**Small six-axis industrial arm for public training workshops**

**Who and why**
- State technical colleges buy arms for machine tending, assembly and packing under one framework tender.
- They repair in their own workshops and need spares for years.
- 1,200 arms a year.

**Work**
- Payload 7 kg, its centre up to 80 mm ahead of the tool face and 40 mm to the side.
- Reach 717 mm, from the first axis to the wrist centre.
- Repeatability ±0.03 mm.
- At least 300°/s on the first three axes and 400°/s on the last three.
- Turns at least 150° each way from straight ahead.
- Holds its pose when power fails.

**Size and mass**
- At most 42 kg without controller, so two people can place it.
- Base within 230 x 330 mm, ports included, plugs excluded.
- No part of the arm wider than 260 mm, to enter machine doors.

**Fits**
- Bench: four M10 bolts on a 160 mm square.
- Tool: ISO 9409-1-31.5-4-M5.
- Separate controller on 230 V AC, which holds the drives and the stop circuit.
- At the forearm: air at 6 bar through 4 mm tube; 24 V, 1 A and two signals.
- No cable or hose outside the arm between base and forearm.

**Surroundings and rules**
- Coolant mist and dust, IP54; 5 to 40 °C.
- ISO 10218-1, together with the controller.

**Service**
- Any motor or belt can be changed with hand tools.
- An axis finds its zero again without measuring equipment.

**Price**
- At most 6,500 US dollars for the arm without controller. The tender is decided on price among arms that comply.

The designer's answer:

## What the load asks of each axis

The worst static pose is the arm stretched out level. From J2 the load's centre then lies 325 + 342 + 86 + 80 = 833 mm away. The 342 is the forearm's 339 mm with its 45 mm rise. The payload asks 7 × 9.81 × 0.833 = 57 N m. The links, by estimate 7.3, 3.0, 3.3 and 2.6 kg at 0.16, 0.33, 0.50 and 0.67 m, add 54 N m.

| Axis | Needed | Given, rated / peak | Speed |
|---|---|---|---|
| J1 | 280 N m: about 9 kg m² to 6.28 rad/s in 0.2 s | 153 / 395 N m | 360°/s |
| J2 | 57 + 54 = 111 N m held | 143 / 395 | 360°/s |
| J3 | about 50 held | 82 / 178 | 375°/s |
| J4 | about 13, wrist bent square | 21 / 44 | 600°/s |
| J5 | about 13 | 19 / 29 | 450°/s |
| J6 | 7 × 9.81 × 0.04 = 2.7 | 9 / 23 | 720°/s |

J2 has the least to spare, so it sets the scale of the shoulder. Its 600 W motor turns at up to 6,000 rpm. The belt's 28:35 and the reducer's 80:1 make 100:1, hence 60 rpm or 360°/s.

Braking J2 hard with the arm upright also pushes the base sideways at 385 mm height. Arm and load have about 7.6 kg m² and 11.4 kg m about J2, so the push is 395 / 7.6 × 11.4 = 590 N. With the 395 N m itself, the bench sees about 620 N m. The worst direction is over a corner of the bolt square: 620 / 0.226 = 2.7 kN on one M10 bolt.

## Gears without play, inside a narrow arm

| Choice | Taken | Weighed against it | Why that loses |
|---|---|---|---|
| Gearing | strain-wave reducers | planetary gears | one arc minute of play at J1 is 0.21 mm at 717 mm, seven times the allowed error |
| Motor place | inside the link, driving by toothed belt | in line, outside the reducer | J2's 140 mm motor would end about 224 mm from the middle; with 113 mm on the other side the arm is 337 wide, over the 260 |
| J2, J3, J5 | fork: reducer in one cheek, hollow journal in the other | one-sided joint with hollow reducer | a hollow size 32 unit is 145 mm across and 3.6 kg, against 112 mm and 2.2 kg, and outgrows the 140 mm drum |
| Links | cored sand castings | milling from solid; die casting | the base alone would start as a 30 kg block; dies cannot release these closed hollows and cost too much at 1,200 a year |

The belts let the J2 motor lie right across the shoulder, from +72 to -68 mm. The widest place is then the upper arm's covers, at 236 mm. J6 needs no belt: its 40 mm motor fits in line inside the wrist.

J1 and J4 turn about their link's length, so the harness must pass through their middle. They get hollow reducers. In the base the motor stands upright, 62.3 mm behind the axis, and leaves that middle free.

## The forked joints

The reducer alone places each link. On the other side the journal slides in a thin ball bearing and has 0.2 mm of play in its cheek. It centres itself before it is screwed down. Without that play both cheeks would have to be bored in one line, which the price does not allow.

At J2 eight M8 screws on a 54 mm circle carry the torque. At 16 kN each and a friction of 0.15 they hold 8 × 16,000 × 0.15 × 0.027 = 518 N m, above the 395 peak. A dowel clocks them.

The J2 belt is 12 mm wide. At 75% reducer efficiency the peak asks 395 / (80 × 0.75) / 0.0279 / 12 = 20 N per mm, of about 25 allowed at 3,000 rpm. What it may carry at the motor's 6,000 rpm is still to be worked out. The belt's round teeth fill their grooves, so it adds no play.

## Stops, brakes and zero

Every motor has a spring-applied brake, so a power failure locks all six axes. J1, J2, J3 and J5 have stops with hard rubber buffers, at most about one degree past the range. J4 and J6 rely on the controller.

A gauge pin through the cheek into the link sets J2, J3 and J5 to zero. J1, J4 and J6 have 3 mm marks on both sides of the joint for a two-pin gauge.

## Keeping coolant out and heat moving

The covers sit on foam gaskets, J1 and J4 have lip seals, and the reducers are sealed units. A sealed arm has no airflow: some 120 W of motor loss must leave through the castings. The J1 and J4 motors therefore sit on aluminium plates, 8 and 6 mm thick. The other belt-driven motors sit on 5 mm steel.

## One harness from base to wrist

The cables enter at the back of the base and rise through a plastic sleeve in J1. They pass J2 and J3 through the journals' 52 and 38 mm bores, then go through J4's sleeve. Clips hold the bundle on both sides of J1 to J4, and the slack between them takes the twist. The branches to the J2 to J5 motors leave behind their own link's clip, and two small clips hold the J6 leads, so no twist reaches a plug.

Air comes out on top of the forearm, and the tool's signals through an M8 socket in its side cover.

## Materials and processes at 1,200 a year

| Pieces | Material | Process | What it asks of the shape |
|---|---|---|---|
| Six links | aluminium A356 | sand cast round cores, milled, painted | 1.2° draft, 2 mm stock, walls near 5 mm (base barrel 7) |
| Seven covers | ABS | injection moulded | 2.5 mm wall, one straight pull |
| J1 and J4 rings, journals | aluminium 6061-T6 | turned, drilled | fits reached in few chuckings |
| Wrist ring, tool flange | steel C45 | turned, drilled | round bodies |
| Pulleys | aluminium 6061-T6 | sawn from toothed bar, turned | pressed-on flanges at the motors, none on the driven ones |
| Motor plates | aluminium (J1, J4), steel S235 | laser cut, tapped | flat, slots for belt tension |
| Connector and bottom plates, clamp rings | steel S235 | laser cut | flat |
| Encoder board | FR4 | etched, placed | flat |
| J1 saddles; stop block and keys | aluminium 6061-T6; steel C45 | milled from flat bar | plain prisms |
| Cable sleeves | acetal | injection moulded | tapered bore |
| Gaskets; buffers and outlet mat | closed-cell foam; NBR | die cut | flat |

Motors, reducers, bearings, belts, seals and connectors are bought. The motors come in three frame sizes, 40, 60 and 80 mm, but all six differ in power, shaft or leads, so a full set of spares is six motors. Their shafts are cut to order, so how many years the makers will supply them, and the reducers, must be agreed before release.

## Building and repairing it

1. Screw the J1 ring onto the base, lower the shoulder with its reducer into it, and fit pulley and motor from below.
2. Hold the upper arm between the shoulder's ears. Fit the reducer from the belt side, then bearing and journal from the cable side. Repeat for the elbow.
3. Bolt on the forearm, then fit the wrist body and push in the J6 drive from the front.
4. Draw in the harness, clamp it with each joint in mid-range, set the zeros and close the covers.

Each belt goes in with its motor and slides onto a driven pulley without flanges. The harness runs through the loops of the J1 and J4 belts, so it must be drawn back before either of these can be changed. J2 to J5 are serviced behind covers. A motor takes its brake with it, so the arm is propped first. The J6 drive comes out at the front, once its leads are unplugged under the forearm's cable cover. For J1 the arm must come off the bench. Without an eye it would hang in a sling through the upper arm's fork, so the elbow has a tapped M8 seat for a lifting eye on top, 70 mm ahead of J1. With the upper arm upright, the forearm level and no tool, the centre of mass lies about 60 mm ahead of J1 by estimate, so the arm hangs nearly straight. The eye comes out before the arm moves, as J3 would drive it into the upper arm. The brakes and belts of J2 and J3 hold the hanging arm's pose, so a broken belt there is changed first. The base is bolted to a stand, open in the middle and fixed to the floor, before anyone works under it.

## Check against the brief

| Target | Verdict |
|---|---|
| 7 kg at 80 / 40 mm | met on static torque: each held load is below its axis's rated torque; J1's reducer bearing also takes about 590 × 0.174 + 395 = 500 N m of tilt when J2 brakes hard, to be compared with its maker's limit |
| Reach 717 mm | met: 50 + 325 + 342 |
| ±0.03 mm | to be tested |
| Speeds | met: slowest 360 and 450°/s |
| ±150° at the base | ±170° as drawn; to be checked that J1's new stop leaves ±150° |
| Holds pose without power | brakes on all six; holding to be tested |
| 42 kg | 38 kg by estimate, with harness and grease; to be weighed once J1's new stop is in |
| Base 230 x 330 mm | met: 206 x about 295 |
| Width 260 mm | met: 236 |
| Bench bolts | met: four 11 mm holes on a 160 mm square |
| Tool face | met: bolt circle, pin, 20 mm recess and 40 mm rim; tools that centre on the rim would not fit a wider nose |
| Controller, 230 V | met: no drives in the arm |
| Air and signals, no outside cables | met: a 4 mm tube for 6 bar and a four-pin line for 24 V, 1 A and two signals run inside all the way |
| IP54, 5 to 40 °C | to be tested |
| ISO 10218-1 | missed as yet: J1's stop is fixed and does not bear a full-speed crash; the rest to be tested with the controller |
| Hand-tool service, zero | met by layout, J1 only with the arm off the bench, the J1 and J4 belts only with the harness drawn back; to be tried in a workshop |
| 6,500 dollars | not costed; sand castings and self-centring journals serve it, but quotes, first for motors and reducers, must show it before we tender |
| 1,200 a year | processes chosen for it |

I accept these weak spots, except where a change is named:
- The stops bear the drives' peak torque but not a crash at full speed, and they cannot be moved. The controller's limits must prevent such a crash. J1's stop must become movable and halt the loaded arm at full speed, 9 × 6.28² / 2 = 177 J plus what the motor's rotor and the reducer's input hold and what the drive adds by pushing on, which may take some of its ±170°; J2 and J3 get safety-rated limits in the controller, which must be proved together with the arm's encoders.
- Thick bosses in the castings may hide small voids, so the first lot is X-rayed.
- The forearm clears the upper arm by only about 3 mm at both ends of J3's range. J3's stop acts one degree later, which takes about 2 mm of that at 120 mm from J3, before the buffer gives or a casting varies. The hollows in the upper arm that take the forearm must become deeper.
- One corner of the J2 motor's plate lies under the cover's sealing land, so the motor must go in 1 mm nearer to J2 and then be drawn back.
- The brakes of J1 to J5 hold through the belts, so a broken belt frees its axis. J2 to J5, which weight can turn, need a change interval for their belts, set by a life test, and the manual keeps people from under the arm unless it is propped.
- The harness's life in twisting is unproven. A test over the joints' full ranges must set when it is changed.

The model that follows still lacks J1's new stop and the deeper hollows for the forearm. These two, the proof of the safety-rated limits and the life tests of belts and harness hold up its release, as do the open sums, tests, quotes and supply terms above.

design.py (build123d, millimetres) builds the pieces and their assembly, and ends with product, the parts list, where each made piece names the folder of its shop programs. Part 1 of 4:

FILE: design.py
"""Six-axis industrial arm: 7 kg payload, 717 mm reach. The tool points to -x; belts lie on the +y side, cables on the -y side."""

import math
from collections import namedtuple
from functools import cache

from build123d import *


# ---------------------------------------------------------------- axes
J2_HEIGHT, J2_FORWARD = 385, 50
RANGE = {"J1": [-170, 170], "J2": [-135, 80], "J3": [-70, 190], "J4": [-190, 190], "J5": [-120, 120], "J6": [-360, 360]}
UPPER_ARM, ELBOW_RISE, FOREARM, WRIST = 325, 45, 339, 86

# ---------------------------------------------------------------- castings and covers in general
DRAFT = math.tan(math.radians(1.2))
WALL, BASE_WALL, STOCK, RIM = 5, 7, 2, 5.5  # cast walls, machining stock, sealing land
COVER_WALL, GASKET, SEAM, REBATE, MAT = 2.5, 1.2, 0.8, 3.3, 1  # closed-cell foam is squeezed by a third to the seam's width, the rubber mat by a fifth
CAST_BOSS_D, BOSS_D, SINK_D, SINK_FLOOR, COLLAR_D = 10, 13, 9, 2.2, 7  # the M4 screws of the covers; a collar under each lands on the casting

# ---------------------------------------------------------------- base (origin: J1 on the floor)
BARREL_R, BARREL_TOP, RING_TOP = 101, 196, 211
FOOT_HALF, FOOT_FRONT, FOOT_BOW, FOOT_REAR, FOOT_TOP, FOOT_CORNER = 103, -107, -119, 110, 19, 6
PAD_HIGH, PAD_FROM, BOLT_SQUARE, BOLT_SEAT = 6, 70, 160, 22
FOOT_EDGE, FOOT_BLEND, BOX_BLEND = 1.5, 3, 4  # the foot's top edge, and the blends of the barrel into the foot and into the rear box
BOX_HALF, BOX_BOTTOM, BOX_REAR, BOX_LEAN = 60, 15, 151, 4.7
BOX_TOP, BOX_FALL, BOX_ARCH = 174, 12.5, 4  # top edge beside the barrel, its slope in degrees, rise in the middle

# ---------------------------------------------------------------- shoulder (origin: J1 at the skirt's lower edge)
SKIRT_Z = RING_TOP + 1
SKIRT_R, SKIRT_HIGH, CONE_HIGH, CONE_R, CONE_BACK = 101.5, 39, 85, 76, 5
J2_AT = (-J2_FORWARD, J2_HEIGHT - SKIRT_Z)
EAR_IN, EAR_SEAM = 62, 86
EAR = [(31, -10, 22), (-219, 94, 260), (-44, 190, 62), (-50, 171, 75), (-132, 6, -82), (-26, -12, 23)]  # arcs (x, z, radius) round the ear
EAR_BEVEL = 0.7
EAR_CROWN = [(-40, 0, 96, 96), (0, 0, 100, 100), (40, -2, 104, 118), (90, -12, 109, 180), (173, -40, 113, 330), (260, -45, 109, 330)]  # z, x and y of the crest, radius across
EAR_SPLIT = (-30, 173, 142)  # the arc on which the cover ends
EAR_SCREWS = [(-75, 230), (19, 177), (40, 66), (-50, 47), (-96, 126)]

# ---------------------------------------------------------------- upper arm (origin: J2)
DRUM_R, DRUM_HALF, CHEEK_IN, CHEEK_SEAM, CROTCH = 70, 60, 68, 98, 209
ARM_TOP = [(-322, 190, 397), (21, 345, 37), (-17, 341, 42)]
ARM = [(0, 0, DRUM_R), (169, 68, -110), (16, 152, 60), *ARM_TOP, (-150, 128, -125)]
ARM_COVER_FOOT = [(11, 154, 37), (39.5, 153, 36)]
ARM_COVER = [*ARM_COVER_FOOT, *ARM_TOP]
ARM_FLARE = [(58, 52), (61, 37), (66, 24), (73, 14), (82, 7), (91, 3), (101, 0.5)]  # y, and how far the flank stands below the cover there
ARM_BEVEL, ARM_CROWN, ARM_CROWN_R = 1, (14, 118, 260), 1500
ARM_SCREWS = [(-3, 374), (56, 299), (67, 190), (26, 126), (-26, 196), (-47, 307)]
SCOOP_X, SCOOP_LEAN = -7, 20  # the scoops clear the forearm at any roll, at both ends of J3's range
REAR_SCOOP_X, REAR_SCOOP_LEAN = 46, 45

# ---------------------------------------------------------------- elbow (origin: J3)
ELBOW_FRONT, ELBOW_SEAM, ELBOW_REAR, ELBOW_HALF, ELBOW_R, COLLAR_R = -46, 37, 95, 55, 48, 50
ELBOW_ROWS = [(-50, 50, 95, 21, 29), (-20, 54, 93, 24, 29), (10, 55, 88, 26, 27), (37, 55, 80, 28, 24), (66, 53, 69, 29, 22), (98, 50, 53, 29, 21)]  # x, half width, top, half width of the top, depth of the bevel
ELBOW_SCREWS = [(-44, 12), (44, 12), (-44, -37), (44, -37)]
EYE_X, EYE_SEAT, EYE_DEEP, EYE_BOSS = -20, 97, 14, 77  # the M8 seat of the lifting eye, near the upright arm's centre of mass; its boss ends clear of the J4 screws' seat

# ---------------------------------------------------------------- forearm and wrist (origin: the wrist centre)
FORK_IN, FORK_SEAM, FORK_CROTCH, ROOT_X, ROOT_R = 47, 53, 95, 285, 48
FORK_NOSE = [(-30, 31, 11), (-19, -31, 11)]
FORK_SPLIT = (128, 0, 115)
# x, half height, then y and z of the edge, of the foot and the top of the step, and y of the crest
FOREARM_ROWS = [(-45, 41, 58, 39, 64, 29, 66.5, 20, 68), (10, 45.5, 58, 43.5, 64, 30, 66.5, 22, 68.5), (70, 48.5, 58, 46.5, 62.5, 31, 66.5, 24, 68.5),
                (150, 50, 58, 48, 62, 33, 66.5, 26, 68.5), (225, 50, 58, 48, 62, 33, 66.5, 26, 68.5)]
ROOT_FROM = 236
FOREARM_SCREWS = [(-31, 32), (95, 40), (224, 41), (224, -41), (95, -40), (-21, -34)]
NOSE_THREAD, BLIND_THREAD = 8, 6.5  # their threads go through the cheeks at the nose; the others stop short of the crotch
OUTLET_X, OUTLET_LONG, OUTLET_HIGH, AIR_X = 61, 23, 16, 168
OUTLET_FLOOR, OUTLET_SOCKET, AIR_SEAT = 62, OUTLET_X - 4, 52
TRENCH_END, TRENCH_WIDE, TRENCH_FLOOR = 82, 13, 43.5  # the room for the socket's tails and lead, in the cheek behind it
WRIST_FACE, WRIST_COLLAR, WRIST_D, WRIST_HALF, WRIST_TAIL = -50, 12, 91, 38, 67
WRIST_RING_D, WRIST_RING_HIGH, DISC_D, DISC_HIGH, NOSE_D = 88, 13, 72, 8, 40

# ---------------------------------------------------------------- screws, keys and fits
PITCH = {2.5: 0.45, 3: 0.5, 4: 0.7, 5: 0.8, 6: 1, 8: 1.25}
CLEARANCE = {2.5: 2.9, 3: 3.4, 4: 4.5, 5: 5.5, 6: 6.6, 8: 9, 10: 11}
HEAD = {2.5: 4.5, 3: 5.5, 4: 7, 5: 8.5, 6: 10, 8: 13}
SOCKET = {2.5: 2, 3: 2.5, 4: 3, 5: 4, 6: 5, 8: 6}
DOWEL = {3: 3, 4: 4, 5: 5, 6: 5, 8: 6}  # the pin that clocks a circle of such screws
KEY = {8: (3, 5.4), 14: (5, 9.3), 19: (6, 12.3)}  # DIN 6885: width, and depth of the hub's keyway from the axis
PLAY, TIGHT, UNDER, LEAD_IN = 0.03, 0.08, 0.02, 0.5  # off a pilot, onto a flange's seat, off a bore that keeps a bearing or an m6 pin, chamfer at a mouth
# The reducer alone places a link. The journal slides in its support bearing, stands off it with its shoulder, and has play in its cheek, so that it centres itself before it is screwed down.
FLOAT, SLIDE, JOURNAL_PLAY = 0.5, 0.02, 0.2
Bolts = namedtuple("Bolts", "count pcd m")

# ---------------------------------------------------------------- servomotors: 3000 rpm rated, 6000 at most
# Flanges, pilots and shaft diameters are those of the 40, 60 and 80 frames; the shafts are cut to order, with a shoulder (seat) that the pulley stops on.
# The arm is sealed: the motors' losses, some 120 W in all, pass through their flanges and plates into the castings. J1 (50 W) and J4 (20 W) have aluminium plates, which keep that drop near 25 K.
Motor = namedtuple("Motor", "watts frame corner pilot bolts shaft seat shaft_long stator brake encoder grams leads", defaults=[False])
MOTOR_FLANGE, MOTOR_PILOT, LEAD_RISE = 7, 2.5, 3.5
M750 = Motor(750, 80, 52, 70, Bolts(4, 90, 5), 19, 11.5, 30, 60, 33, 28, (1450, 520, 560, 170))
M600 = Motor(600, 60, 39.5, 50, Bolts(4, 70, 4), 14, 11.5, 27, 80, 32, 28, (1150, 430, 390, 130))
M400 = Motor(400, 60, 39.5, 50, Bolts(4, 70, 4), 14, 13.5, 26, 58, 32, 28, (780, 300, 390, 130))
M200 = Motor(200, 60, 39.5, 50, Bolts(4, 70, 4), 14, 6, 19, 42, 32, 26, (460, 170, 350, 120))
M100 = Motor(100, 40, 26.5, 30, Bolts(2, 46, 4), 8, 7.5, 17, 40, 26, 22, (260, 80, 150, 60))
M100_LEADS = M100._replace(seat=4.5, shaft_long=25, leads=True)  # J6 has flying leads, which are plugged in the forearm

# ---------------------------------------------------------------- strain-wave reducers
# A size is the pitch diameter in tenths of an inch. The cup units are catalogue gear sets, which their supplier houses with a crossed-roller bearing:
#   J2: full-length set 32-80, 110 across and 42 long: 153 N m rated, 395 peak, 4800 rpm
#   J3: full-length set 25-80, 85 across and 34 long: 82 N m rated, 178 peak, 5600 rpm
#   J5: flat set 17-80, 60 across and 12.5 long, as the J6 motor lies behind it: 19 N m on average, 29 peak, 7300 rpm
# They go in from outside a fork: the flange sits on its cheek, the output reaches the inner link. top, body and reach count from the flange's seat.
Cup = namedtuple("Cup", "size ratio long flange_d flange top body_d ring_d body out_d reach bolts out_bolts shaft shaft_long grams")
J2_GEAR = Cup(32, 80, 42, 112, 6.5, 12, 92, 92, 50, 70, 53, Bolts(16, 102, 5), Bolts(8, 54, 8), 14, 26, (740, 335, 630, 520))
J3_GEAR = Cup(25, 80, 34, 88, 8, 14, 72, 64, 34, 50, 37, Bolts(16, 80, 4), Bolts(8, 38, 6), 14, 25, (415, 100, 250, 250))
J5_GEAR = Cup(17, 80, 12.5, 62, 5, 8, 50, 50, 15, 36, 17, Bolts(8, 56, 3), Bolts(6, 26, 4), 8, 16, (110, 50, 90, 75))
CLAMP_RING = 2  # the steel ring under the output screws of J2 and J3
# Hat units stand on their circular spline, and their outer ring turns; J1 and J4 are hollow. All have full-length gears:
#   J1: 32-80, 153 / 395 N m, 4800 rpm; J4: 17-50, 21 / 44 N m, 7300 rpm; J6: 14-50, 9 N m on average, 23 peak, 8500 rpm
Hat = namedtuple("Hat", "size ratio fixed_d pilot step long out_d spigot bolts out_bolts shaft bore grams")
J1_GEAR = Hat(32, 80, 115, 70, 24, 48, 145, 90, Bolts(12, 100, 5), Bolts(12, 132, 5), 48, 35, (1350, 1550, 700))
J4_GEAR = Hat(17, 50, 65, 40, 17, 32, 84, 56, Bolts(8, 54, 4), Bolts(8, 75, 4), 31, 19, (290, 370, 140))
J6_GEAR = Hat(14, 50, 54, 30, 13.5, 23.5, 70, 40, Bolts(8, 44, 3), Bolts(8, 62, 3), 14, 8, (180, 180, 50))
SPIGOT, SHAFT_OUT = 2.5, 12

# ---------------------------------------------------------------- belts, curvilinear 5GT profile, whose teeth fill their grooves without play
# They bear about 25 N a mm of width at 3000 rpm; the peak torques ask 15 at J1, 20 at J2, 12 at J3, 7 at J4 and 5 at J5.
BELT_PITCH, BELT_BACK, PITCH_LINE = 5, 1.9, 0.57
GROOVE_WIDE, GROOVE_DEEP, GROOVE_R = 3.4, 2, 1.45
FLANGE_THICK, FLANGE_RISE, SLOT = 1.5, 2.5, 3
PLATE = {"J1": 8, "J2": 5, "J3": 5, "J4": 6, "J5": 5}  # the motor plates
Belt = namedtuple("Belt", "small large centres wide at")  # teeth, centre distance, width, and its middle above the motor's face


def belt_stage(motor, small, large, centres, wide):
    return Belt(small, large, centres, wide, motor.seat + FLANGE_THICK + 0.5 + wide / 2)


J1_BELT, J2_BELT, J3_BELT = belt_stage(M750, 30, 36, 62.3, 15), belt_stage(M600, 28, 35, 111.1, 12), belt_stage(M400, 30, 36, 160, 9)
J4_BELT, J5_BELT = belt_stage(M200, 20, 24, 50, 9), belt_stage(M100, 20, 20, 130, 6)

# ---------------------------------------------------------------- stops and zero marks
# Steel meets a hard rubber buffer a little past each range. The stops bear the drives' peak torques with 115 MPa at most on the aluminium;
# the controller's limits keep the arm from striking them at full speed, and their pins, keys and buffers are renewed after a crash.
OVERRUN, STOP_PIN, BUFFER_D, BUFFER_THICK, BUFFER_GRIP = 1, 10, 19, 8, 0.2  # degrees; the pins of J1 and J3 and their rings
J1_STOP_R, J1_STOP_LONG, J1_STOP_OUT = 85, 32, 8.5  # the pin in the shoulder, and how far it stands out
BLOCK_R, BLOCK_FOOT, BLOCK_TOOTH, BLOCK_SCREWS = 88, (40, 12, 4), (9, 11), 28  # the steel block in the J1 ring: foot long, wide, thick; tooth thick, high
J3_STOP_R, J3_STOP_ANGLE, J3_STOP_LONG, J3_STOP_OUT = 54, 126, 26, 9  # the pin in the elbow's side, which meets a nose on the upper arm's cheek
Stop = namedtuple("Stop", "wide long high m track buffer")  # J2, J5: a key under the journal, its screws, its track in the link, and the buffers there (wide, long, thick)
# An axis is at zero when a gauge pin goes through its cheek into its link (J2, J3, J5), or a two-pin gauge enters the marks on both sides of the joint (J1, J4, J6).
MARK_D, MARK_DEEP, J1_MARK_Z, J4_MARK_X, J6_MARK_ANGLE = 3, 4, 15, 272, 135

# ---------------------------------------------------------------- J1
J1_SEAT, J1_FLOOR, J1_HEADS, J1_MOTOR_Z, J1_PILOT, J1_PILOT_HIGH = 175, 11, 5.3, 130, 176, 8  # the reducer's screws are sunk, 3.5 clear of the motor's pulley
RING_BOLTS, RING_PLAY, J1_SEAL = Bolts(8, 188, 5), 0.2, (145, 160, 8)
SADDLE_R, SADDLE_ANGLE, SADDLE_SIZE, SADDLE_SCREWS, SADDLE_THREADS, SADDLE_GRIP = 66, 62, (70, 16), 54, 24, 10  # two blocks under the ring carry the motor's plate
SADDLE_HIGH = J1_SEAT - J1_FLOOR - J1_MOTOR_Z - PLATE["J1"]
J1_SLEEVE, J1_PULLEY_BOLTS, J1_SLEEVE_BOLTS = (34, 30, 60, 84), Bolts(6, 42, 3), Bolts(4, 50, 3)  # sleeve: outside, bore, flange, length
SHOULDER_SEAT = J1_SEAT + J1_GEAR.long - SKIRT_Z
BOTTOM_R, BOTTOM_THICK, BOTTOM_SCREW_R, FOOT_DOWELS = 102, 2, 97.5, [(96, 92), (96, -92)]
BOTTOM_OPENING, TONGUE_SCREW = [(0, 0, 90), (95, -36, 10), (95, 36, 10)], (105, 50)
BOARD_X, BOARD_SIZE, BOARD_THICK, BOARD_HOLES, STANDOFF = -50, (60, 62), 1.6, [(x, y) for x in (-25, 25) for y in (-26, 26)], 8
BOARD_PLUGS = [(x, y) for y in (-6, 4, 14) for x in (-11, 11)]  # the encoders of J1 to J6
BOARD_HEADER, BOARD_BATTERY, STANDOFF_HOLE = (0, -21), (0, 25), 4.2

# ---------------------------------------------------------------- connector plate, on the back of the rear box (across, and up from its lower edge)
PANEL_HALF, PANEL_LOW, PANEL_HIGH, PANEL_THICK = 54, 32, 143, 4
PANEL_SCREWS = [(u, v) for u in (-47.5, 47.5) for v in (37.5, 137.5)]
PLUG_AT, PLUG_FLANGE, PLUG_BODY, PLUG_SCREWS, PLUG_CUTOUT = 84, (43, 93, 4), (43, 73, 29), (32, 83), (35, 60)  # size 10 B housing
INSERT_LONG, INSERT_SEAT, INSERT_EAR, INSERT_SCREWS = 51, 19, 2, [(u, v) for u in (-13.5, 13.5) for v in (-28.5, 28.5)]  # the insert's ears lie on ledges in the housing
LEVER_PIVOT, LEVER_PIN, LEVER_THICK = (-6, 17), 4, 1.5
BATTERY_AT, BATTERY_SCREWS, AIR_INLET, USER_INLET, EARTH_AT = (-36, 88), 66, (36, 121), (36, 72), (38, 57)
SIGNAL_AT, SIGNAL_FLANGE, SIGNAL_SCREWS, SIGNAL_HOLE, SIGNAL_TAIL = (36, 96), (26, 3), 19.8, 20, 10  # M23 flange socket for the encoders
BOND_AT, BOND_DEEP, LUG = (18, 127.5), 10, 0.8  # the casting's own earth screw, behind the plate

# ---------------------------------------------------------------- J2, J3, J5: reducer in the +y cheek, journal in the -y cheek
Fork = namedtuple("Fork", "pad inner link wall journal_pad flange_d flange bolts pilot bearing opening bore stop zero")  # zero: the gauge pin, and its angle in the journal's circle of screws
J2_FORK = Fork(72, EAR_IN, DRUM_HALF + 0.2, 9, 70, 112, 6, Bolts(6, 98, 5), 80, (60, 78, 10), 72, 52, Stop(10, 26, 20, 5, 12, (15, 24, 10)), (4, 166))
J3_FORK = Fork(84, 57, ELBOW_HALF + 0.3, 7, 76, 82, 5, Bolts(6, 72, 4), 60, (45, 58, 7), 54, 38, None, (4, 120))
J5_FORK = Fork(45, 39.5, WRIST_HALF, 4, 45, 62, 4.5, Bolts(6, 54, 3), 44, (30, 42, 7), 38, 24, Stop(5, 11, 11.5, 2.5, 6, (8, 12, 5)), (3, 180))
J2_MOTOR_LEAN, J3_MOTOR_LEAN = 25, 8.5  # the motor lies so many degrees behind the plumb line under its axis
J2_PLATE_SCREWS, J3_PLATE_SCREWS, J5_PLATE_SCREWS = [(42, -20), (42, 20), (8, -41)], [(-8, -38), (42, 0), (-8, 38)], [(0, -29), (0, 29)]
J2_SEAT_CORNER, J2_SLACK = (-23, -25.5, 6.5), 1  # the plate's seat spares the cover's sealing land: the motor goes in so much nearer to J2, and is drawn back under it

# ---------------------------------------------------------------- what holds the harness
# Each link up to the forearm has a clip that squeezes the bundle a little. A motor's cables branch off behind it, so that no twist reaches a plug.
Clip = namedtuple("Clip", "at lean y bore")  # where the bundle runs in a link (x, z), its lean in degrees, its middle in y, its size
SHOULDER_CLIP, ARM_CLIP = Clip((-39, 106), 9.5, -91.5, 15), Clip((16, 225), 9.5, -95, 14)
ELBOW_CLIP, CLIP_SPACER = Clip((-37, 31), 0, 0, 12), 15  # it stands on a spacer behind the J4 motor's plate: y and z
ROOT_CLIP, ROOT_LUG = Clip((208, 0), -90, 0, 11), 12  # it keeps the bundle on the J4 axis, on a cast lug of this thickness in the forearm
FOREARM_CLIPS = [Clip((70, 16 * way), 90 * way, -FORK_SEAM - 3, 4) for way in (-1, 1)]
BASE_CLIP = Clip((-59.5, 0), 0, 0, 15)  # it hangs under the J1 ring: x and y
LEAD_PLUG, LEAD_PLUG_X, LEAD_PLUG_FOOT = (34, 10, 8), 101, (-12, 10)  # a mated pair of in-line plugs: long, wide, high; its middle; its screw

# ---------------------------------------------------------------- J4 and J6
J4_RING_D, J4_RING = 92, 7
J4_WALL, J4_MOTOR_X, J4_PLATE_SCREWS, J4_SEAL = 8, -15, [(58, -35), (58, 35)], (65, 85, 8)
J4_PAD = (31, 33, 61)  # the cast pads under the motor's plate: inner y, lower and upper z
J4_SLEEVE, J4_PULLEY_BOLTS, J4_SLEEVE_BOLTS = (18, 16, 40, 68), Bolts(4, 26, 2.5), Bolts(4, 32, 3)
J4_SEAT = FOREARM + ELBOW_FRONT - J4_RING - J4_GEAR.long
WRIST_BOLTS, J6_PILOT, J6_FLOOR = Bolts(12, 80, 3), 64, 7
TOOL_BOLTS, TOOL_RECESS, TOOL_PIN = Bolts(4, 31.5, 5), (20, 6), 5  # ISO 9409-1-31.5-4-M5
J6_SEAT = WRIST_FACE - WRIST_RING_HIGH + J6_GEAR.long


# ================================================================ outlines and lofts
def polar(radius, angle, about=(0, 0)):
    return (about[0] + radius * math.cos(math.radians(angle)), about[1] + radius * math.sin(math.radians(angle)))


def circle_of(count, diameter, start=0, about=(0, 0)):
    return [polar(diameter / 2, start + 360 * k / count, about) for k in range(count)]


def tangents(arcs):
    """For each arc (u, v, radius), the direction of the line that leaves it for the next."""
    return [math.atan2(b[1] - a[1], b[0] - a[0]) + math.asin((a[2] - b[2]) / math.dist(a[:2], b[:2])) for a, b in zip(arcs, [*arcs[1:], arcs[0]])]


def outline(arcs, inset=0):
    """A closed line of arcs (u, v, radius; negative if hollow) and their tangents, anticlockwise, drawn in by inset."""
    if len(arcs) == 1:
        return Wire.make_circle(arcs[0][2] - inset, Plane((*arcs[0][:2], 0)))
    ways, edges = tangents(arcs), []
    on = lambda arc, way: (arc[0] + (arc[2] - inset) * math.sin(way), arc[1] - (arc[2] - inset) * math.cos(way))
    for k, arc in enumerate(arcs):
        turn = (ways[k] - ways[k - 1]) % math.tau - (math.tau if arc[2] < 0 else 0)
        edges += [Edge.make_three_point_arc(on(arc, ways[k - 1]), on(arc, ways[k - 1] + turn / 2), on(arc, ways[k])),
                  Edge.make_line(on(arc, ways[k]), on(arcs[(k + 1) % len(arcs)], ways[k]))]
    return Wire(edges)


def box_arcs(u0, u1, v0, v1, r):
    return [(u1 - r, v0 + r, r), (u1 - r, v1 - r, r), (u0 + r, v1 - r, r), (u0 + r, v0 + r, r)]


def turned_arcs(arcs, angle, to):
    c, s = polar(1, angle)
    return [(to[0] + u * c - v * s, to[1] + u * s + v * c, *rest) for u, v, *rest in arcs]


def side(y):
    """The plane at y, with x and z as its axes."""
    return Plane.XZ.offset(-y)


def across(x):
    """The plane at x, with y and z as its axes."""
    return Plane.YZ.offset(x)


def level(z):
    return Plane.XY.offset(z)


def prism(plane, arcs, *steps):
    """The outline between steps along the plane's axis; a step is a place, or (place, inset)."""
    steps = [s if isinstance(s, tuple) else (s, 0) for s in steps]
    if len(steps) == 2 and steps[0][1] == steps[1][1]:
        return Solid.extrude(plane(steps[0][0]) * Face(outline(arcs, steps[0][1])), plane(steps[1][0]).origin - plane(steps[0][0]).origin)
    return Solid.make_loft([plane(at) * outline(arcs, inset) for at, inset in steps], ruled=True)


def drafted(arcs, half, inset=0):
    """The outline from -half to +half in y, with draft both ways from the parting."""
    return prism(side, arcs, (-half, inset), (0, inset - DRAFT * half), (half, inset))


def block(x0, x1, y0, y1, z0, z1):
    return Solid.make_box(x1 - x0, y1 - y0, z1 - z0, Plane((x0, y0, z0)))


def both(shape):
    return [shape, shape.mirror(Plane.XZ)]


def cushioned(solid, axis, radius=3):
    """A core's block with the edges of its lowest face along the axis rounded."""
    return solid.fillet(radius, solid.faces().sort_by(axis)[0].edges())


def edges_between(faces, shape):
    """The edges that part some of a shape's faces from the rest."""
    rest = {edge for face in shape.faces() if face not in faces for edge in face.edges()}
    return [edge for face in faces for edge in face.edges() if edge in rest]


def soft_section(corners, inset=0):
    """A polygon (u, v, size), anticlockwise, whose corners are blended over that size."""
    points, edges, ends = [Vector(u, v) for u, v, _ in corners], [], []
    ways = [(b - a).normalized() for a, b in zip(points, [*points[1:], points[0]])]
    inward = [Vector(-w.Y, w.X) for w in ways]
    points = [p + (inward[k - 1] + inward[k]) * (inset / (1 + inward[k - 1].dot(inward[k]))) for k, p in enumerate(points)]
    for k, p in enumerate(points):
        near = [(points[k - 1], corners[k - 1][2]), (points[(k + 1) % len(points)], corners[(k + 1) % len(points)][2])]
        ends.append([p + (q - p) * (corners[k][2] / max((q - p).length, 1.05 * (corners[k][2] + size))) for q, size in near])
    for k, p in enumerate(points):
        edges += [Edge.make_bezier(ends[k][0], p, ends[k][1]), Edge.make_line(ends[k][1], ends[(k + 1) % len(points)][0])]
    return Wire(edges)


def between(rows, x):
    """The row at x, on smooth curves through the rows."""
    k = max(0, min(len(rows) - 2, sum(r[0] <= x for r in rows) - 1))
    a, b, before, after = rows[k], rows[k + 1], rows[max(k - 1, 0)], rows[min(k + 2, len(rows) - 1)]
    h = b[0] - a[0]
    t = min((x - a[0]) / h, 1)
    return [(1 + 2 * t) * (1 - t) ** 2 * a[i] + t * t * (3 - 2 * t) * b[i] + t * (1 - t) * h * ((1 - t) * (b[i] - before[i]) / (b[0] - before[0]) - t * (after[i] - a[i]) / (after[0] - a[0])) for i in range(1, len(a))]


# ================================================================ the skin: the outer shapes of the links and their covers
def box_back(out=0):
    """The leaning back of the rear box: x across, y upward, z out of the box."""
    lean = math.radians(BOX_LEAN)
    return Plane((BOX_REAR, 0, BOX_BOTTOM), x_dir=(0, 1, 0), z_dir=(math.cos(lean), 0, math.sin(lean))).offset(out)


def rear_box(inset=0):
    def section(x):
        top, half, low = BOX_TOP - (x - 80) * math.tan(math.radians(BOX_FALL)) - inset, BOX_HALF - inset, BOX_BOTTOM + inset
        with BuildLine(across(x)) as line:
            Polyline((half, top), (half, low), (0, low - DRAFT * half), (-half, low), (-half, top))
            ThreePointArc((-half, top), (0, top + BOX_ARCH), (half, top))
        return line.wire()

    with BuildPart() as box:
        add(Solid.make_loft([section(60), section(160)], ruled=True))
        for way in (-1, 1):
            split(bisect_by=Plane(box_back(DRAFT * BOX_HALF - inset * 2.4).location * Rot(0, way * math.degrees(DRAFT), 0)), keep=Keep.BOTTOM)
        fillet([e for e in box.edges() if abs(e.center().Y) > BOX_HALF - inset - 1 and e.bounding_box().min.Z > 120], 6 - inset / 2)
    return box.solid()


def foot_outline():
    with BuildSketch() as plan:
        with BuildLine():
            ThreePointArc((FOOT_FRONT, FOOT_HALF), (FOOT_BOW, 0), (FOOT_FRONT, -FOOT_HALF))
            ThreePointArc((FOOT_REAR, FOOT_HALF), (FOOT_REAR + 3, 0), (FOOT_REAR, -FOOT_HALF))
            for y in (-FOOT_HALF, FOOT_HALF):
                Line((FOOT_FRONT, y), (FOOT_REAR, y))
        make_face()
        fillet([v for v in plan.vertices() if abs(v.Y) > 1], FOOT_CORNER)
    return plan.face()


@cache
def base_skin():
    barrel = prism(level, [(0, 0, BARREL_R)], 5, BARREL_TOP + 20) & drafted(box_arcs(-120, 120, 0, BARREL_TOP + STOCK, 5), BARREL_R + 5)
    with BuildPart() as base:
        with BuildSketch(across(0)):
            half = FOOT_HALF + 5
            with BuildLine():
                Polyline((-half, FOOT_TOP), (-half, -STOCK), (0, -STOCK - DRAFT * half), (half, -STOCK), (half, FOOT_TOP))
                ThreePointArc((half, FOOT_TOP), (0, FOOT_TOP + 3), (-half, FOOT_TOP))
            make_face()
        extrude(amount=150, both=True)
        add(barrel)
        fillet([e for e in base.edges(Select.NEW) if e.center().Z < FOOT_TOP + 5], FOOT_BLEND)
        add(Solid.extrude(Pos(0, 0, -20) * foot_outline(), (0, 0, BARREL_TOP + 40)), mode=Mode.INTERSECT)
        fillet([e for e in base.edges() if FOOT_TOP - 1 < e.bounding_box().min.Z < FOOT_TOP + 5 and foot_outline().outer_wire().distance_to((*tuple(e @ 0.5)[:2], 0)) < 0.01], FOOT_EDGE)
        add(rear_box())
        fillet([e for e in base.edges(Select.NEW) if e.center().Z > FOOT_TOP + 10], BOX_BLEND)
    return base.solid()


def ear_crown(inset=0):
    def section(z, x, y, r):
        half, y = min(0.85 * r, 105), y - inset
        edge = y - r + math.sqrt(r * r - half * half)
        a, b = (x - half, edge, z), (x + half, edge, z)
        return Wire([Edge.make_three_point_arc(a, (x, y, z), b), *Wire.make_polygon([b, (b[0], 20, z), (a[0], 20, z), a], close=False).edges()])

    return Solid.make_loft([section(*row) for row in EAR_CROWN])


@cache
def ear_cap(inset=0):
    """All of an ear that stands outside its seam: the bevelled band and the crown."""
    grow = inset * math.hypot(1, EAR_BEVEL)
    with BuildPart() as cap:
        add(prism(side, EAR, (EAR_SEAM - 20, grow - 20 * EAR_BEVEL), (EAR_SEAM + 29, grow + 29 * EAR_BEVEL)))
        add(ear_crown(inset), mode=Mode.INTERSECT)
        add(block(-200, 200, 0, 200, -5, 300), mode=Mode.INTERSECT)
        if not inset:
            crown = max(cap.faces(), key=lambda f: f.area * (f.center().Y > EAR_SEAM))
            fillet([e for e in crown.edges() if e.center().Z > -4], 7)
    return cap.solid()


def j2_motor_at():
    return polar(J2_BELT.centres, J2_MOTOR_LEAN - 90, J2_AT)


def j3_motor_at():
    return polar(J3_BELT.centres, J3_MOTOR_LEAN - 90, (0, UPPER_ARM))


def motor_outline(motor, room, at=(0, 0), turn=0):
    half = motor.frame / 2 + room
    return turned_arcs(box_arcs(-half, half, -half, half, 6 + room), turn, at)


def skirt(inset=0):
    rings = [(-10, 0, SKIRT_R), (SKIRT_HIGH, 0, SKIRT_R - 0.5), (CONE_HIGH - inset, CONE_BACK, CONE_R + inset / 2)]
    with BuildPart() as part:
        add(Solid.make_loft([level(z) * outline([(x, 0, r)], inset) for z, x, r in rings], ruled=True))
        fillet([e for e in part.edges() if e.is_closed and e.center().Z > 1], 12 - inset)
    return part.solid()


@cache
def shoulder_skin():
    with BuildPart() as shoulder:
        add(skirt())
        cheek = prism(side, EAR, (EAR_IN, -DRAFT * (EAR_SEAM - EAR_IN)), EAR_SEAM)
        ear = cheek.fillet(2.5, cheek.faces().sort_by(Axis.Y)[0].edges()).fuse(ear_cap() & block(-150, 150, EAR_SEAM, 150, -50, 300))
        add(both(ear & block(-150, 150, 0, 150, 3, 300)))
        add(prism(side, motor_outline(M600, 6, j2_motor_at(), 90 + J2_MOTOR_LEAN), -EAR_IN - 2, EAR_IN + 2))
        add(drafted(box_arcs(-140, 140, -STOCK, 300, 5), 120), mode=Mode.INTERSECT)
    return shoulder.solid()


def arm_flare(inset=0):
    arcs = [*ARM_COVER_FOOT, (190, 440, 30), (-170, 440, 30)]
    return Solid.make_loft([side(y - inset * below / 50) * outline(arcs, inset - below) for y, below in ARM_FLARE])


def arm_gap(grow=0):
    """The room between the cheeks, with the scoops that the forearm folds into."""
    half = CHEEK_IN + grow
    gap = prism(across, box_arcs(-half, half, CROTCH - grow, 450, 14 + grow), -100, 120)
    scoop = prism(level, box_arcs(-80, grow, -half + 3, half - 3, 30 + grow), -85, 30)
    return gap.fuse(Pos(SCOOP_X, 0, CROTCH) * Rot(0, SCOOP_LEAN, 0) * scoop, Pos(REAR_SCOOP_X, 0, CROTCH) * Rot(0, -REAR_SCOOP_LEAN, 0) * Rot(0, 0, 180) * scoop)


@cache
def arm_skin():
    with BuildPart() as arm:
        add(drafted(ARM, CHEEK_SEAM + STOCK, DRAFT * STOCK))
        add(block(-150, 150, -DRUM_HALF, DRUM_HALF, -100, 420).fuse(*both(arm_flare())), mode=Mode.INTERSECT)
        fillet([e for e in arm.edges().filter_by(GeomType.BSPLINE) if abs(abs(e.center().Y) - DRUM_HALF) < 0.01], 40)
        outside = [f for f in arm.faces() if abs(f.normal_at().Y) < 2 * DRAFT and abs(f.bounding_box().min.Y * f.bounding_box().max.Y) < 1]
        fillet([e for e in edges_between(outside, arm.part) if e.bounding_box().max.Z < 135], 3)
        gap = arm_gap()
        add(gap, mode=Mode.SUBTRACT)
        fillet(edges_between([f for f in arm.faces() if all(gap.distance_to(e @ 0.5) < 0.001 for e in f.edges())], arm.part), 3)
    return arm.solid()


@cache
def arm_cap(inset=0):
    foot, grow = CHEEK_SEAM + SEAM, inset * math.hypot(1, ARM_BEVEL)
    x, y, z = ARM_CROWN
    with BuildPart() as cap:
        add(prism(side, ARM_COVER, (foot - bool(inset), inset), (foot + 3 - inset / 2, inset + 0.2), (foot + 23, grow + 20 * ARM_BEVEL)))
        with Locations((x, y - ARM_CROWN_R * 2, z)):
            Sphere(ARM_CROWN_R * 2 - inset, mode=Mode.INTERSECT)
        fillet(max(cap.faces(), key=lambda f: f.area * (f.center().Y > foot + 5)).edges(), 6 - inset)
    return cap.solid()


def elbow_section(x, inset=0):
    half, top, flat, bevel = between(ELBOW_ROWS, x)
    low = -ELBOW_R + 2 * DRAFT * max(x - ELBOW_SEAM, 0)
    right = [(half, low + 1, 9), (half, top - bevel, 7), (flat, top - 1, 9)]
    return soft_section([(0, low - 1, 12), *right, (0, top + 1, 12), *[(-y, z, s) for y, z, s in right[::-1]]], inset)


def elbow_body(inset=0):
    return Solid.make_loft([across(x) * elbow_section(x, inset) for x, *_ in ELBOW_ROWS])


def elbow_profile(inset=0):
    """The elbow seen from the side: round about J3 in front, upright behind."""
    arcs = [(0, 0, ELBOW_R - 1), (40, -13, 46), (ELBOW_REAR - 19, -32, 18), (ELBOW_REAR - 9, 110, 8), (ELBOW_FRONT + 14, 110, 8)]
    return drafted(arcs, ELBOW_HALF + 3, inset)


@cache
def elbow_tail(inset=0):
    """The part of the elbow behind its seam."""
    with BuildPart() as tail:
        add(elbow_body(inset))
        add(prism(side, [(ELBOW_REAR - 20, -34, 20), (ELBOW_REAR - 9, 110, 8), (0, 110, 8), (0, -80, 8)], (-70, inset), (70, inset)), mode=Mode.INTERSECT)
        add(block(ELBOW_SEAM + SEAM - bool(inset), 200, -80, 80, -80, 150), mode=Mode.INTERSECT)
        fillet(edges_between([f for f in tail.faces() if f.bounding_box().min.X > ELBOW_REAR - 25], tail.part), 7 - inset)
    return tail.solid()


@cache
def elbow_skin():
    with BuildPart() as elbow:
        add(elbow_body())
        add(elbow_profile(), mode=Mode.INTERSECT)
        add(prism(across, [(0, ELBOW_RISE, COLLAR_R)], ELBOW_FRONT - 6, ELBOW_FRONT + 8, (ELBOW_FRONT + 20, 7)))
        add(drafted(box_arcs(ELBOW_FRONT - STOCK, ELBOW_SEAM + STOCK, -90, 150, 5), ELBOW_HALF + 3), mode=Mode.INTERSECT)
        for way in (-1, 1):
            add(prism(side, [(0, 0, 35)], way * (ELBOW_HALF - 8), (way * (ELBOW_HALF + STOCK), 0.5)))
        add(prism(side, [(*polar(J3_STOP_R, J3_STOP_ANGLE), STOP_PIN)], 8 - ELBOW_HALF, (-ELBOW_HALF - STOCK, 0.5)))
        add(prism(level, [(EYE_X, 0, 12.5)], EYE_SEAT - 12, (EYE_SEAT + STOCK, 2)))
    return elbow.solid()


def forearm_section(x, inset=0):
    high, *p, crest = between(FOREARM_ROWS, x)
    quarter = [(crest, 0, 12), (p[4], p[5], 3), (p[2], p[3], 3), (p[0], p[1], 5), (0, high + 0.5, 25)]
    t = min(1, max(0, (x - ROOT_FROM) / (ROOT_X - ROOT_FROM))) ** 1.8
    ring = [(*polar((ROOT_R - 0.4 * max(0, x - ROOT_X)) / math.cos(math.pi / 16), 22.5 * k), 10) for k in range(5)]
    quarter = [tuple(a + (b - a) * t for a, b in zip(p, q)) for p, q in zip(quarter, ring)]
    half = quarter + [(-y, z, s) for y, z, s in quarter[-2:0:-1]]
    return across(x) * soft_section(half + [(-y, -z, s) for y, z, s in half], inset)


@cache
def forearm_body(inset=0):
    places = [-45, -10, 30, 70, 110, 150, 185, 212, 230, 244, 256, 267, 277, ROOT_X, ROOT_X + 5]
    return Solid.make_loft([forearm_section(x, inset) for x in places])


def fork_plan():
    (x0, z0, r), (x1, z1, _) = FORK_NOSE
    return [(x0, z0, r), (x1, z1, r), (x1 + 80, z1 - 40, r), (ROOT_X + STOCK - r, -70, r), (ROOT_X + STOCK - r, 70, r), (x0 + 80, z0 + 40, r)]


def fork_split(inset=0):
    x, z, r = FORK_SPLIT
    return [(x, z, r - inset), (-100, z, r - inset)]


@cache
def forearm_cap(inset=0):
    """The part of the forearm outside its seam, with the bevel along its nose."""
    foot = FORK_SEAM + SEAM
    (x0, z0, r), (x1, z1, _) = FORK_NOSE
    ahead = Vector(z1 - z0, 0, x0 - x1).normalized()
    with BuildPart() as cap:
        add(forearm_body(inset))
        add(prism(side, fork_plan(), (foot - bool(inset), inset), (75, inset + 0.5)), mode=Mode.INTERSECT)
        add(prism(side, fork_split(0.5 + inset), 50, (75, 0.6)), mode=Mode.INTERSECT)
        split(bisect_by=Plane(Vector(x0, foot + 5, z0) + ahead * r, z_dir=ahead + Vector(0, 1, 0)).offset(-inset), keep=Keep.BOTTOM)
    return cap.solid()


@cache
def wrist_skin():
    with BuildPart() as wrist:
        add(drafted([(-34, -24, 11), (10, -12, 22), (WRIST_TAIL - 13, -18, 12), (WRIST_TAIL - 13, 18, 12), (10, 12, 22), (-34, 24, 11)], WRIST_HALF + STOCK))
        half = WRIST_HALF + STOCK
        plan = [(-60, 5 - half, 5), (22, 12 - half, 12), (WRIST_TAIL + 15, -19, 10), (WRIST_TAIL + 15, 19, 10), (22, half - 12, 12), (-60, half - 5, 5)]
        add(prism(level, plan, -50, 50), mode=Mode.INTERSECT)
        collar = prism(across, [(0, 0, WRIST_D / 2)], WRIST_FACE - 6, WRIST_FACE + WRIST_COLLAR + 3)
        add(collar & drafted(box_arcs(WRIST_FACE - STOCK, WRIST_FACE + WRIST_COLLAR - 0.5, -60, 60, 3), WRIST_D / 2 + 1))
    return wrist.solid()


# ================================================================ machined features
# A set-up is a plane whose z points at the tool; its cuts are given in that plane.
Setup = namedtuple("Setup", "name plane cuts")
Facing = namedtuple("Facing", "note floor")
Pocket = namedtuple("Pocket", "note arcs floor top")
Seat = namedtuple("Seat", "note at d floor top")  # a bored fit with a lead-in at its top
Groove = namedtuple("Groove", "note at radius wide angles floor top")
Holes = namedtuple("Holes", "note kind d places top deep")  # kind: "drill", "tap", "ream" or "sink" (flat bottom)
DRILL_POINT, REAM_STOCK = 140, 0.2


def turned(profile):
    """A body turned about z from its profile (radius, z)."""
    return Solid.revolve(Face(Wire.make_polygon([(r, 0, z) for r, z in profile])), 360, Axis.Z)


def rod(d, z0, z1, at=(0, 0)):
    return prism(level, [(*at, d / 2)], z0, z1)


def pilot_hole(holes):
    """Diameter and full depth of the drill that goes first."""
    if holes.kind == "tap":
        return round((holes.d - PITCH[holes.d]) * 20 + 0.01) / 20, holes.deep + 1.5 * PITCH[holes.d] + 0.3
    return (round(holes.d - REAM_STOCK, 1), holes.deep + 0.8) if holes.kind == "ream" else (holes.d, holes.deep)


def removed(cut):
    """The solids that a cut takes away."""
    if isinstance(cut, Facing):
        return [block(-500, 500, -500, 500, cut.floor, cut.floor + 50)]
    if isinstance(cut, Pocket):
        return [prism(level, cut.arcs, cut.floor, cut.top)]
    if isinstance(cut, Seat):
        r, c = cut.d / 2, LEAD_IN
        return [Pos(*cut.at) * turned([(0, cut.floor), (r, cut.floor), (r, cut.top - c), (r + c + 0.2, cut.top + 0.2), (0, cut.top + 0.2)])]
    if isinstance(cut, Groove):
        (first, last), r = cut.angles, cut.wide / 2
        arc = lambda radius: [polar(radius, angle) for angle in (first, (first + last) / 2, last)]
        outer, inner, tips = arc(cut.radius + r), arc(cut.radius - r), [polar(r, angle + turn, polar(cut.radius, angle)) for angle, turn in ((first, -90), (last, 90))]
        track = Wire([Edge.make_three_point_arc(*points) for points in (outer, (outer[2], tips[1], inner[2]), inner[::-1], (inner[0], tips[0], outer[0]))])
        return [Solid.extrude(Pos(*cut.at, cut.floor) * Face(track), (0, 0, cut.top - cut.floor))]
    d, deep = pilot_hole(cut)
    point = 0 if cut.kind == "sink" else d / 2 / math.tan(math.radians(DRILL_POINT / 2))
    step = [(d / 2, -cut.deep), (cut.d / 2, -cut.deep)] if d < cut.d else []
    hole = turned([(0, -deep - point), (d / 2, -deep), *step, (cut.d / 2, 0.2), (0, 0.2)])
    return [Pos(*at, cut.top) * hole for at in cut.places]


def machine(setups):
    """Takes each set-up's cuts off the piece that is being built."""
    for setup in setups:
        for drilled in (False, True):
            solids = [setup.plane.location * solid for cut in setup.cuts if isinstance(cut, Holes) == drilled for solid in removed(cut)]
            if solids:
                add(solids, mode=Mode.SUBTRACT, clean=False)


def places(bolts, about=(0, 0)):
    return circle_of(bolts.count, bolts.pcd, 45 if bolts.count == 2 else 180 / bolts.count, about)


def dowel_at(bolts, about=(0, 0)):
    return polar(bolts.pcd / 2, 0, about)


def dowel_deep(bolts):
    return DOWEL[bolts.m] + 1


def tapped(note, m, spots, top, wall=None):
    """Threads 2.4 d deep, or through a wall."""
    return Holes(note, "tap", m, spots, top, wall + 2 * PITCH[m] + 0.2 if wall else round(2.4 * m))


def cleared(note, m, spots, top, wall):
    return Holes(note, "drill", CLEARANCE[m], spots, top, wall + 0.5)


def pinned(note, bolts, about, top, wall=None, under=UNDER):
    return Holes(note, "ream", DOWEL[bolts.m] - under, [dowel_at(bolts, about)], top, wall + 1 if wall else dowel_deep(bolts) + 0.5)


def zero_hole(name, fork, about, top, deep):
    d, angle = fork.zero
    return Holes(f"{name} zero pin hole", "ream", d, [polar(fork.bolts.pcd / 2, angle, about)], top, deep)


def mark(name, at, top, deep=MARK_DEEP):
    return Holes(f"{name} zero mark", "drill", MARK_D, [at], top, deep)


def slot_arcs(long, wide, at=(0, 0)):
    """A round-ended outline that is long in v."""
    return [(at[0], at[1] + way * (long - wide) / 2, wide / 2) for way in (-1, 1)]


def key_arcs(fork, about=(0, 0)):
    """The stop key lies on +x, in the journal's circle of screws."""
    return slot_arcs(fork.stop.long, fork.stop.wide, dowel_at(fork.bolts, about))


def buffer_angles(name, fork):
    """For each end of a link's track, the angles of the near and the far end's centre of the buffer there."""
    stop, (wide, long, _) = fork.stop, fork.stop.buffer
    spanned = lambda chord: 2 * math.degrees(math.asin(chord / fork.bolts.pcd))
    near = OVERRUN + spanned(stop.long - stop.wide) / 2 + spanned((stop.wide + wide) / 2)
    return [(limit + way * near, limit + way * (near + spanned(long - wide))) for limit, way in zip(RANGE[name], (-1, 1))]


def track_floor(fork):
    return fork.journal_pad - fork.stop.high - 1


def flank(way):
    """The set-up plane for the +y or -y side of a link."""
    return Plane((0, 0, 0), x_dir=(1, 0, 0), z_dir=(0, way, 0))


def seen(way, points):
    """Points or arcs (x, z) of a link as its flank's set-up sees them."""
    return [(p[0], -way * p[1], *p[2:]) for p in points][::-way]


def end(way):
    """The set-up plane for the +x or -x end of a link; its y is z."""
    return Plane((0, 0, 0), x_dir=(0, way, 0), z_dir=(way, 0, 0))


UNDERSIDE = Plane((0, 0, 0), x_dir=(1, 0, 0), z_dir=(0, 0, -1))


# ================================================================ motor plates, as the castings and the plates both need them
def saddle_places(apart):
    """Two holes in each of the J1 motor's saddles: x and y in the base."""
    return [turned_arcs([(SADDLE_R, along * apart / 2)], way * SADDLE_ANGLE, (0, 0))[0] for way, along in ((1, -1), (1, 1), (-1, -1), (-1, 1))]


def plate_spec(name):
    """A plate's motor, its screws (from the motor's axis toward the driven pulley, and across) and their size."""
    j1_screws = [(J1_BELT.centres - x, y) for x, y in saddle_places(SADDLE_THREADS)]
    return {"J1": (M750, j1_screws, 5), "J2": (M600, J2_PLATE_SCREWS, 4), "J3": (M400, J3_PLATE_SCREWS, 4), "J4": (M200, J4_PLATE_SCREWS, 4), "J5": (M100, J5_PLATE_SCREWS, 4)}[name]


def plate_outline(name):
    """From the motor's axis: u toward the driven pulley. No plate covers that pulley, so the belt goes on with the motor."""
    motor, screws, m = plate_spec(name)
    c, r = motor.bolts.pcd / 2 / math.sqrt(2), motor.bolts.m + 1.2
    low, high, ear = (-c, -c, r), (-c, c, r), [(u, v, 7 if m < 5 else 10) for u, v in screws]
    if name == "J1":
        return [low, ear[2], (J1_BELT.centres + 9, 0, -30), ear[1], high, (0, 0, motor.frame / 2)]
    if name == "J2":
        return [low, ear[2], ear[0], ear[1], (c, c, r), high]
    if name == "J3":
        return [low, ear[0], (c, -c, r), ear[1], (c, c, r), ear[2], high]
    if name == "J4":
        wing = [(32, 36.5, -6), (45, 36, 6), ear[1]]
        return [low, *[(u, -v, radius) for u, v, radius in wing], (J4_BELT.centres + 5, 0, -25), *wing[::-1], high]
    return [low, ear[0], (c, -c, r), (c, c, r), ear[1], high]


def grown(arcs, by):
    return [(u, v, r + by) for u, v, r in arcs]


def motor_pad(name, screws, at, turn, pad, wall, top):
    """The seat of a motor plate on a +y flank."""
    (at,), turn, (corner, *seat) = seen(1, [at]), -turn, grown(plate_outline(name), 1.5)
    return [Pocket(f"{name} motor plate seat", turned_arcs([J2_SEAT_CORNER if name == "J2" else corner, *seat], turn, at), pad, top),
            tapped(f"{name} motor plate screws", 4, turned_arcs(screws, turn, at), pad, wall)]

# ================================================================ the three forked joints
def cheek_cuts(name, fork, gear, at, way, top):
    """A fork's cheek: the reducer's seat on the +y side, the journal's on the -y side."""
    (at,) = seen(way, [at])
    pad, flange_d, bore, bolts = (fork.pad, gear.flange_d, gear.body_d, gear.bolts) if way > 0 else (fork.journal_pad, fork.flange_d, fork.pilot, fork.bolts)
    what, wall = f"{name} {'reducer' if way > 0 else 'journal'}", pad - fork.inner if pad - fork.inner < 12 else None
    cuts = [Pocket(f"{what} pad", [(*at, flange_d / 2 + 0.75)], pad, top),
            Seat(f"{what} bore", at, bore, fork.inner - 1, pad),
            tapped(f"{what} screws", bolts.m, places(bolts, at), pad, wall)]
    if way < 0:
        cuts.append(zero_hole(name, fork, at, pad, pad - fork.inner + 1))
    if way < 0 and fork.stop:
        return [*cuts, Pocket(f"slot of the {name} stop key", grown(key_arcs(fork, at), JOURNAL_PLAY / 2), fork.inner - 1, pad + 1)]
    return [*cuts, pinned(f"{what} dowel", bolts, at, pad, wall)]


def link_cuts(name, fork, gear, way):
    """The link inside a fork: the reducer's output on the +y side, the support bearing and the stop's track on the -y side."""
    face, (_, outer, wide), radius = fork.pad - gear.reach, fork.bearing, fork.bolts.pcd / 2
    if way > 0:
        rim = fork.pad - gear.body - 0.5
        return [Pocket(f"{name} room for the reducer", [(0, 0, gear.ring_d / 2 + 1)], rim, fork.link + 5),
                Seat(f"{name} output pilot", (0, 0), gear.out_d, face, rim),
                cleared(f"{name} output screws", gear.out_bolts.m, places(gear.out_bolts), face, fork.wall + STOCK),
                pinned(f"{name} output dowel", gear.out_bolts, (0, 0), face, fork.wall + STOCK)]
    cuts = [Pocket(f"{name} opening and screw seats", [(0, 0, fork.opening / 2)], fork.wall - face, fork.link + 5),
            Seat(f"{name} bearing seat", (0, 0), outer - UNDER, fork.link - wide, fork.link),
            zero_hole(name, fork, (0, 0), fork.link, fork.zero[0] + 2)]
    if fork.stop:
        ends = buffer_angles(name, fork)
        cuts += [Pocket(f"seat of a {name} buffer", [(*polar(radius, angle), fork.stop.buffer[0] / 2) for angle in angles], track_floor(fork), fork.link + 1) for angles in ends]
        cuts.append(Groove(f"{name} stop track", (0, 0), radius, fork.stop.track, [near for near, _ in ends], track_floor(fork), fork.link + 1))
    return cuts


def hub(at, d, y0, y1):
    return prism(side, [(*at, d / 2)], y0, y1)


def lobe(screw, edge, r):
    """A screw's boss, drawn out to the nearest wall."""
    nearest = edge.distance_to_with_closest_points(Vector(*screw))[1]
    return [(*screw, r), (nearest.X, nearest.Y, r + 0.5)]


def clip_screw(clip):
    """Where a clip's foot is screwed down, and how far out that face lies."""
    return polar(clip.bore / 2 + 5, clip.lean, clip.at), -clip.y - clip.bore / 2 - 1


def clip_boss(clip, root):
    at, face = clip_screw(clip)
    return prism(side, [(*at, 6)], (-root, -0.5), -face - 1.5)


def clip_cuts(clip):
    at, face = clip_screw(clip)
    return [Pocket("seat of the cable clip", [(*at, 8)], face, face + 3), tapped("cable clip screw", 4, [at], face)._replace(deep=7)]


def cover_cuts(way, screws, seam):
    return tapped("cover screws", 4, seen(way, screws), seam)


def cast_and_machined(skin, core, setups):
    with BuildPart() as piece:
        add(skin)
        add(core, mode=Mode.SUBTRACT)
        machine(setups)
    return piece.solid()


# ================================================================ base
PANEL_OPENING = box_arcs(5 - PANEL_HALF, PANEL_HALF - 5, PANEL_LOW + 9, PANEL_HIGH - 9, 14)


def bottom_outline():
    return [(0, 0, BOTTOM_R), (101, -46, 10), (101, 46, 10)]


def bottom_screws():
    return [TONGUE_SCREW, *[polar(BOTTOM_SCREW_R, 60 + 48 * k) for k in range(6)], (TONGUE_SCREW[0], -TONGUE_SCREW[1])]


@cache
def base_core():
    with BuildPart() as core:
        add(turned([(0, FOOT_TOP), (89, FOOT_TOP), (BARREL_R - BASE_WALL, FOOT_TOP + 6), (BARREL_R - BASE_WALL, 172), (J1_PILOT / 2 - STOCK, 179), (J1_PILOT / 2 - STOCK, BARREL_TOP + 12), (0, BARREL_TOP + 12)]))
        add(rear_box(WALL))
        add(prism(level, BOTTOM_OPENING, -12, FOOT_TOP + 4))
        add(prism(level, box_arcs(40, 104, -45, 45, 10), 10, 30))
        add(prism(box_back, PANEL_OPENING, -20, 10))
        for u, v in PANEL_SCREWS:
            add(prism(box_back, [(u, v, 4.5), (math.copysign(BOX_HALF - 3, u), v, 4.5)], -15.5, -8), mode=Mode.SUBTRACT)
        add(prism(box_back, [(*BOND_AT, 5), (BOND_AT[0], PANEL_HIGH, 5)], -BOND_DEEP - 10, 1.5 - BOND_DEEP), mode=Mode.SUBTRACT)
    return core.solid()


def floor_bolts():
    return [(x * BOLT_SQUARE / 2, y * BOLT_SQUARE / 2) for x, y in ((1, 1), (-1, 1), (-1, -1), (1, -1))]


def base_setups():
    strip, far = PAD_FROM, 150
    return [Setup("top", Plane.XY, [
                Facing("seat of the J1 ring", BARREL_TOP),
                Seat("pilot of the J1 ring", (0, 0), J1_PILOT, 174, BARREL_TOP),
                tapped("ring screws", RING_BOLTS.m, places(RING_BOLTS), BARREL_TOP),
                pinned("ring dowel", RING_BOLTS, (0, 0), BARREL_TOP)]),
            Setup("underside", UNDERSIDE, [
                Facing("foot pads", 0),
                Pocket("relief between the pads, across", box_arcs(-strip, strip, -far, far, 12), -PAD_HIGH, 8),
                Pocket("relief between the pads, along", box_arcs(-far, far, -strip, strip, 12), -PAD_HIGH, 8),
                Pocket("seat of the bottom plate", grown(bottom_outline(), 1.5), -PAD_HIGH, 8),
                Pocket("rebate of the bottom gasket", grown(BOTTOM_OPENING, REBATE), -PAD_HIGH - SEAM, 8),
                Holes("floor dowels", "ream", 6, FOOT_DOWELS, 0, 10),
                tapped("bottom plate screws", 4, bottom_screws(), -PAD_HIGH)._replace(deep=8)]),
            Setup("foot", Plane.XY, [Holes("seats of the floor bolts", "sink", BOLT_SEAT, floor_bolts(), FOOT_TOP + 4, 5)]),
            Setup("back", box_back(), [
                Pocket("recess of the connector plate", box_arcs(-PANEL_HALF - 0.5, PANEL_HALF + 0.5, PANEL_LOW - 0.5, PANEL_HIGH + 0.5, 8.5), -PANEL_THICK, 5),
                Pocket("rebate of its gasket", grown(PANEL_OPENING, REBATE), -PANEL_THICK - SEAM, 5),
                Pocket("seat of the earth lug", [(*BOND_AT, 6.4)], -BOND_DEEP, 2 - BOND_DEEP),
                tapped("connector plate screws", 4, PANEL_SCREWS, -PANEL_THICK)._replace(deep=7.5),
                tapped("earth screw", 4, [BOND_AT], -BOND_DEEP)._replace(deep=7)])]


@cache
def make_base():
    with BuildPart() as base:
        add(cast_and_machined(base_skin(), base_core(), base_setups()))
        with BuildSketch(), Locations(*floor_bolts()):
            Circle(CLEARANCE[10] / 2)
        extrude(amount=FOOT_TOP + 3, mode=Mode.SUBTRACT)
    return base.solid()


# ================================================================ shoulder
def ear_split(inset=0):
    return [(*EAR_SPLIT[:2], EAR_SPLIT[2] - inset)]


@cache
def shoulder_casting():
    seam = EAR_SEAM + STOCK
    return shoulder_skin().cut(*both(prism(side, ear_split(STOCK), seam, (seam + 40, -1.2)))).solid()


@cache
def shoulder_core():
    floor, at, turn, pad = SHOULDER_SEAT - STOCK, j2_motor_at(), 90 + J2_MOTOR_LEAN, J2_FORK.pad + STOCK
    with BuildPart() as core:
        add(skirt(WALL))
        add(turned([(J1_GEAR.spigot / 2 - STOCK, floor), (75, floor), (79, floor + 4), (110, floor + 4), (110, floor + 10), (77, floor + 10), (73, floor + 14), (59, floor + 14),
                    (55, floor + 9), (J1_GEAR.spigot / 2 - STOCK, floor + 9)]), mode=Mode.SUBTRACT)
        add(prism(level, [(J1_STOP_R, 0, 10), (SKIRT_R - 8, 0, 9)], floor - 0.5, floor + J1_STOP_LONG - J1_STOP_OUT + 8), mode=Mode.SUBTRACT)
        add(prism(side, motor_outline(M600, 2, at, turn), -EAR_IN - 8, EAR_IN + 8))
        add(both(cushioned(prism(side, EAR, (EAR_IN + WALL, RIM), (EAR_SEAM + 6, RIM)), Axis.Y) & prism(side, ear_split(RIM + 1), 0, 120)))
        add(both((prism(side, ear_split(-4), EAR_SEAM - 6, 110) - prism(side, ear_split(RIM), 0, 120)) & block(-62, 52, 0, 120, 22, 100)), mode=Mode.SUBTRACT)
        add(prism(side, EAR, (EAR_IN + 1, 2), (pad, 2)) & block(-150, 150, 0, 150, floor + 6, J2_AT[1] - 30), mode=Mode.SUBTRACT)
        add(hub(J2_AT, J2_GEAR.flange_d, EAR_IN, pad), mode=Mode.SUBTRACT)
        add(hub(J2_AT, J2_FORK.flange_d, -J2_FORK.journal_pad - STOCK, -EAR_IN), mode=Mode.SUBTRACT)
        for screw in EAR_SCREWS:
            add(both(prism(side, lobe(screw, outline(EAR), CAST_BOSS_D / 2), EAR_IN + 2 if screw[1] > CONE_HIGH else EAR_SEAM - 15, EAR_SEAM + 8)), mode=Mode.SUBTRACT)
        add(clip_boss(SHOULDER_CLIP, EAR_IN + 2), mode=Mode.SUBTRACT)
        add(prism(side, motor_outline(M600, 2, at, turn), 40, EAR_SEAM - 6))
        add(hub(J2_AT, J2_GEAR.body_d - 2 * STOCK, EAR_IN - 8, EAR_SEAM))
        add(hub(J2_AT, J2_FORK.pilot - 2 * STOCK, -EAR_SEAM, 8 - EAR_IN))
    return core.solid()
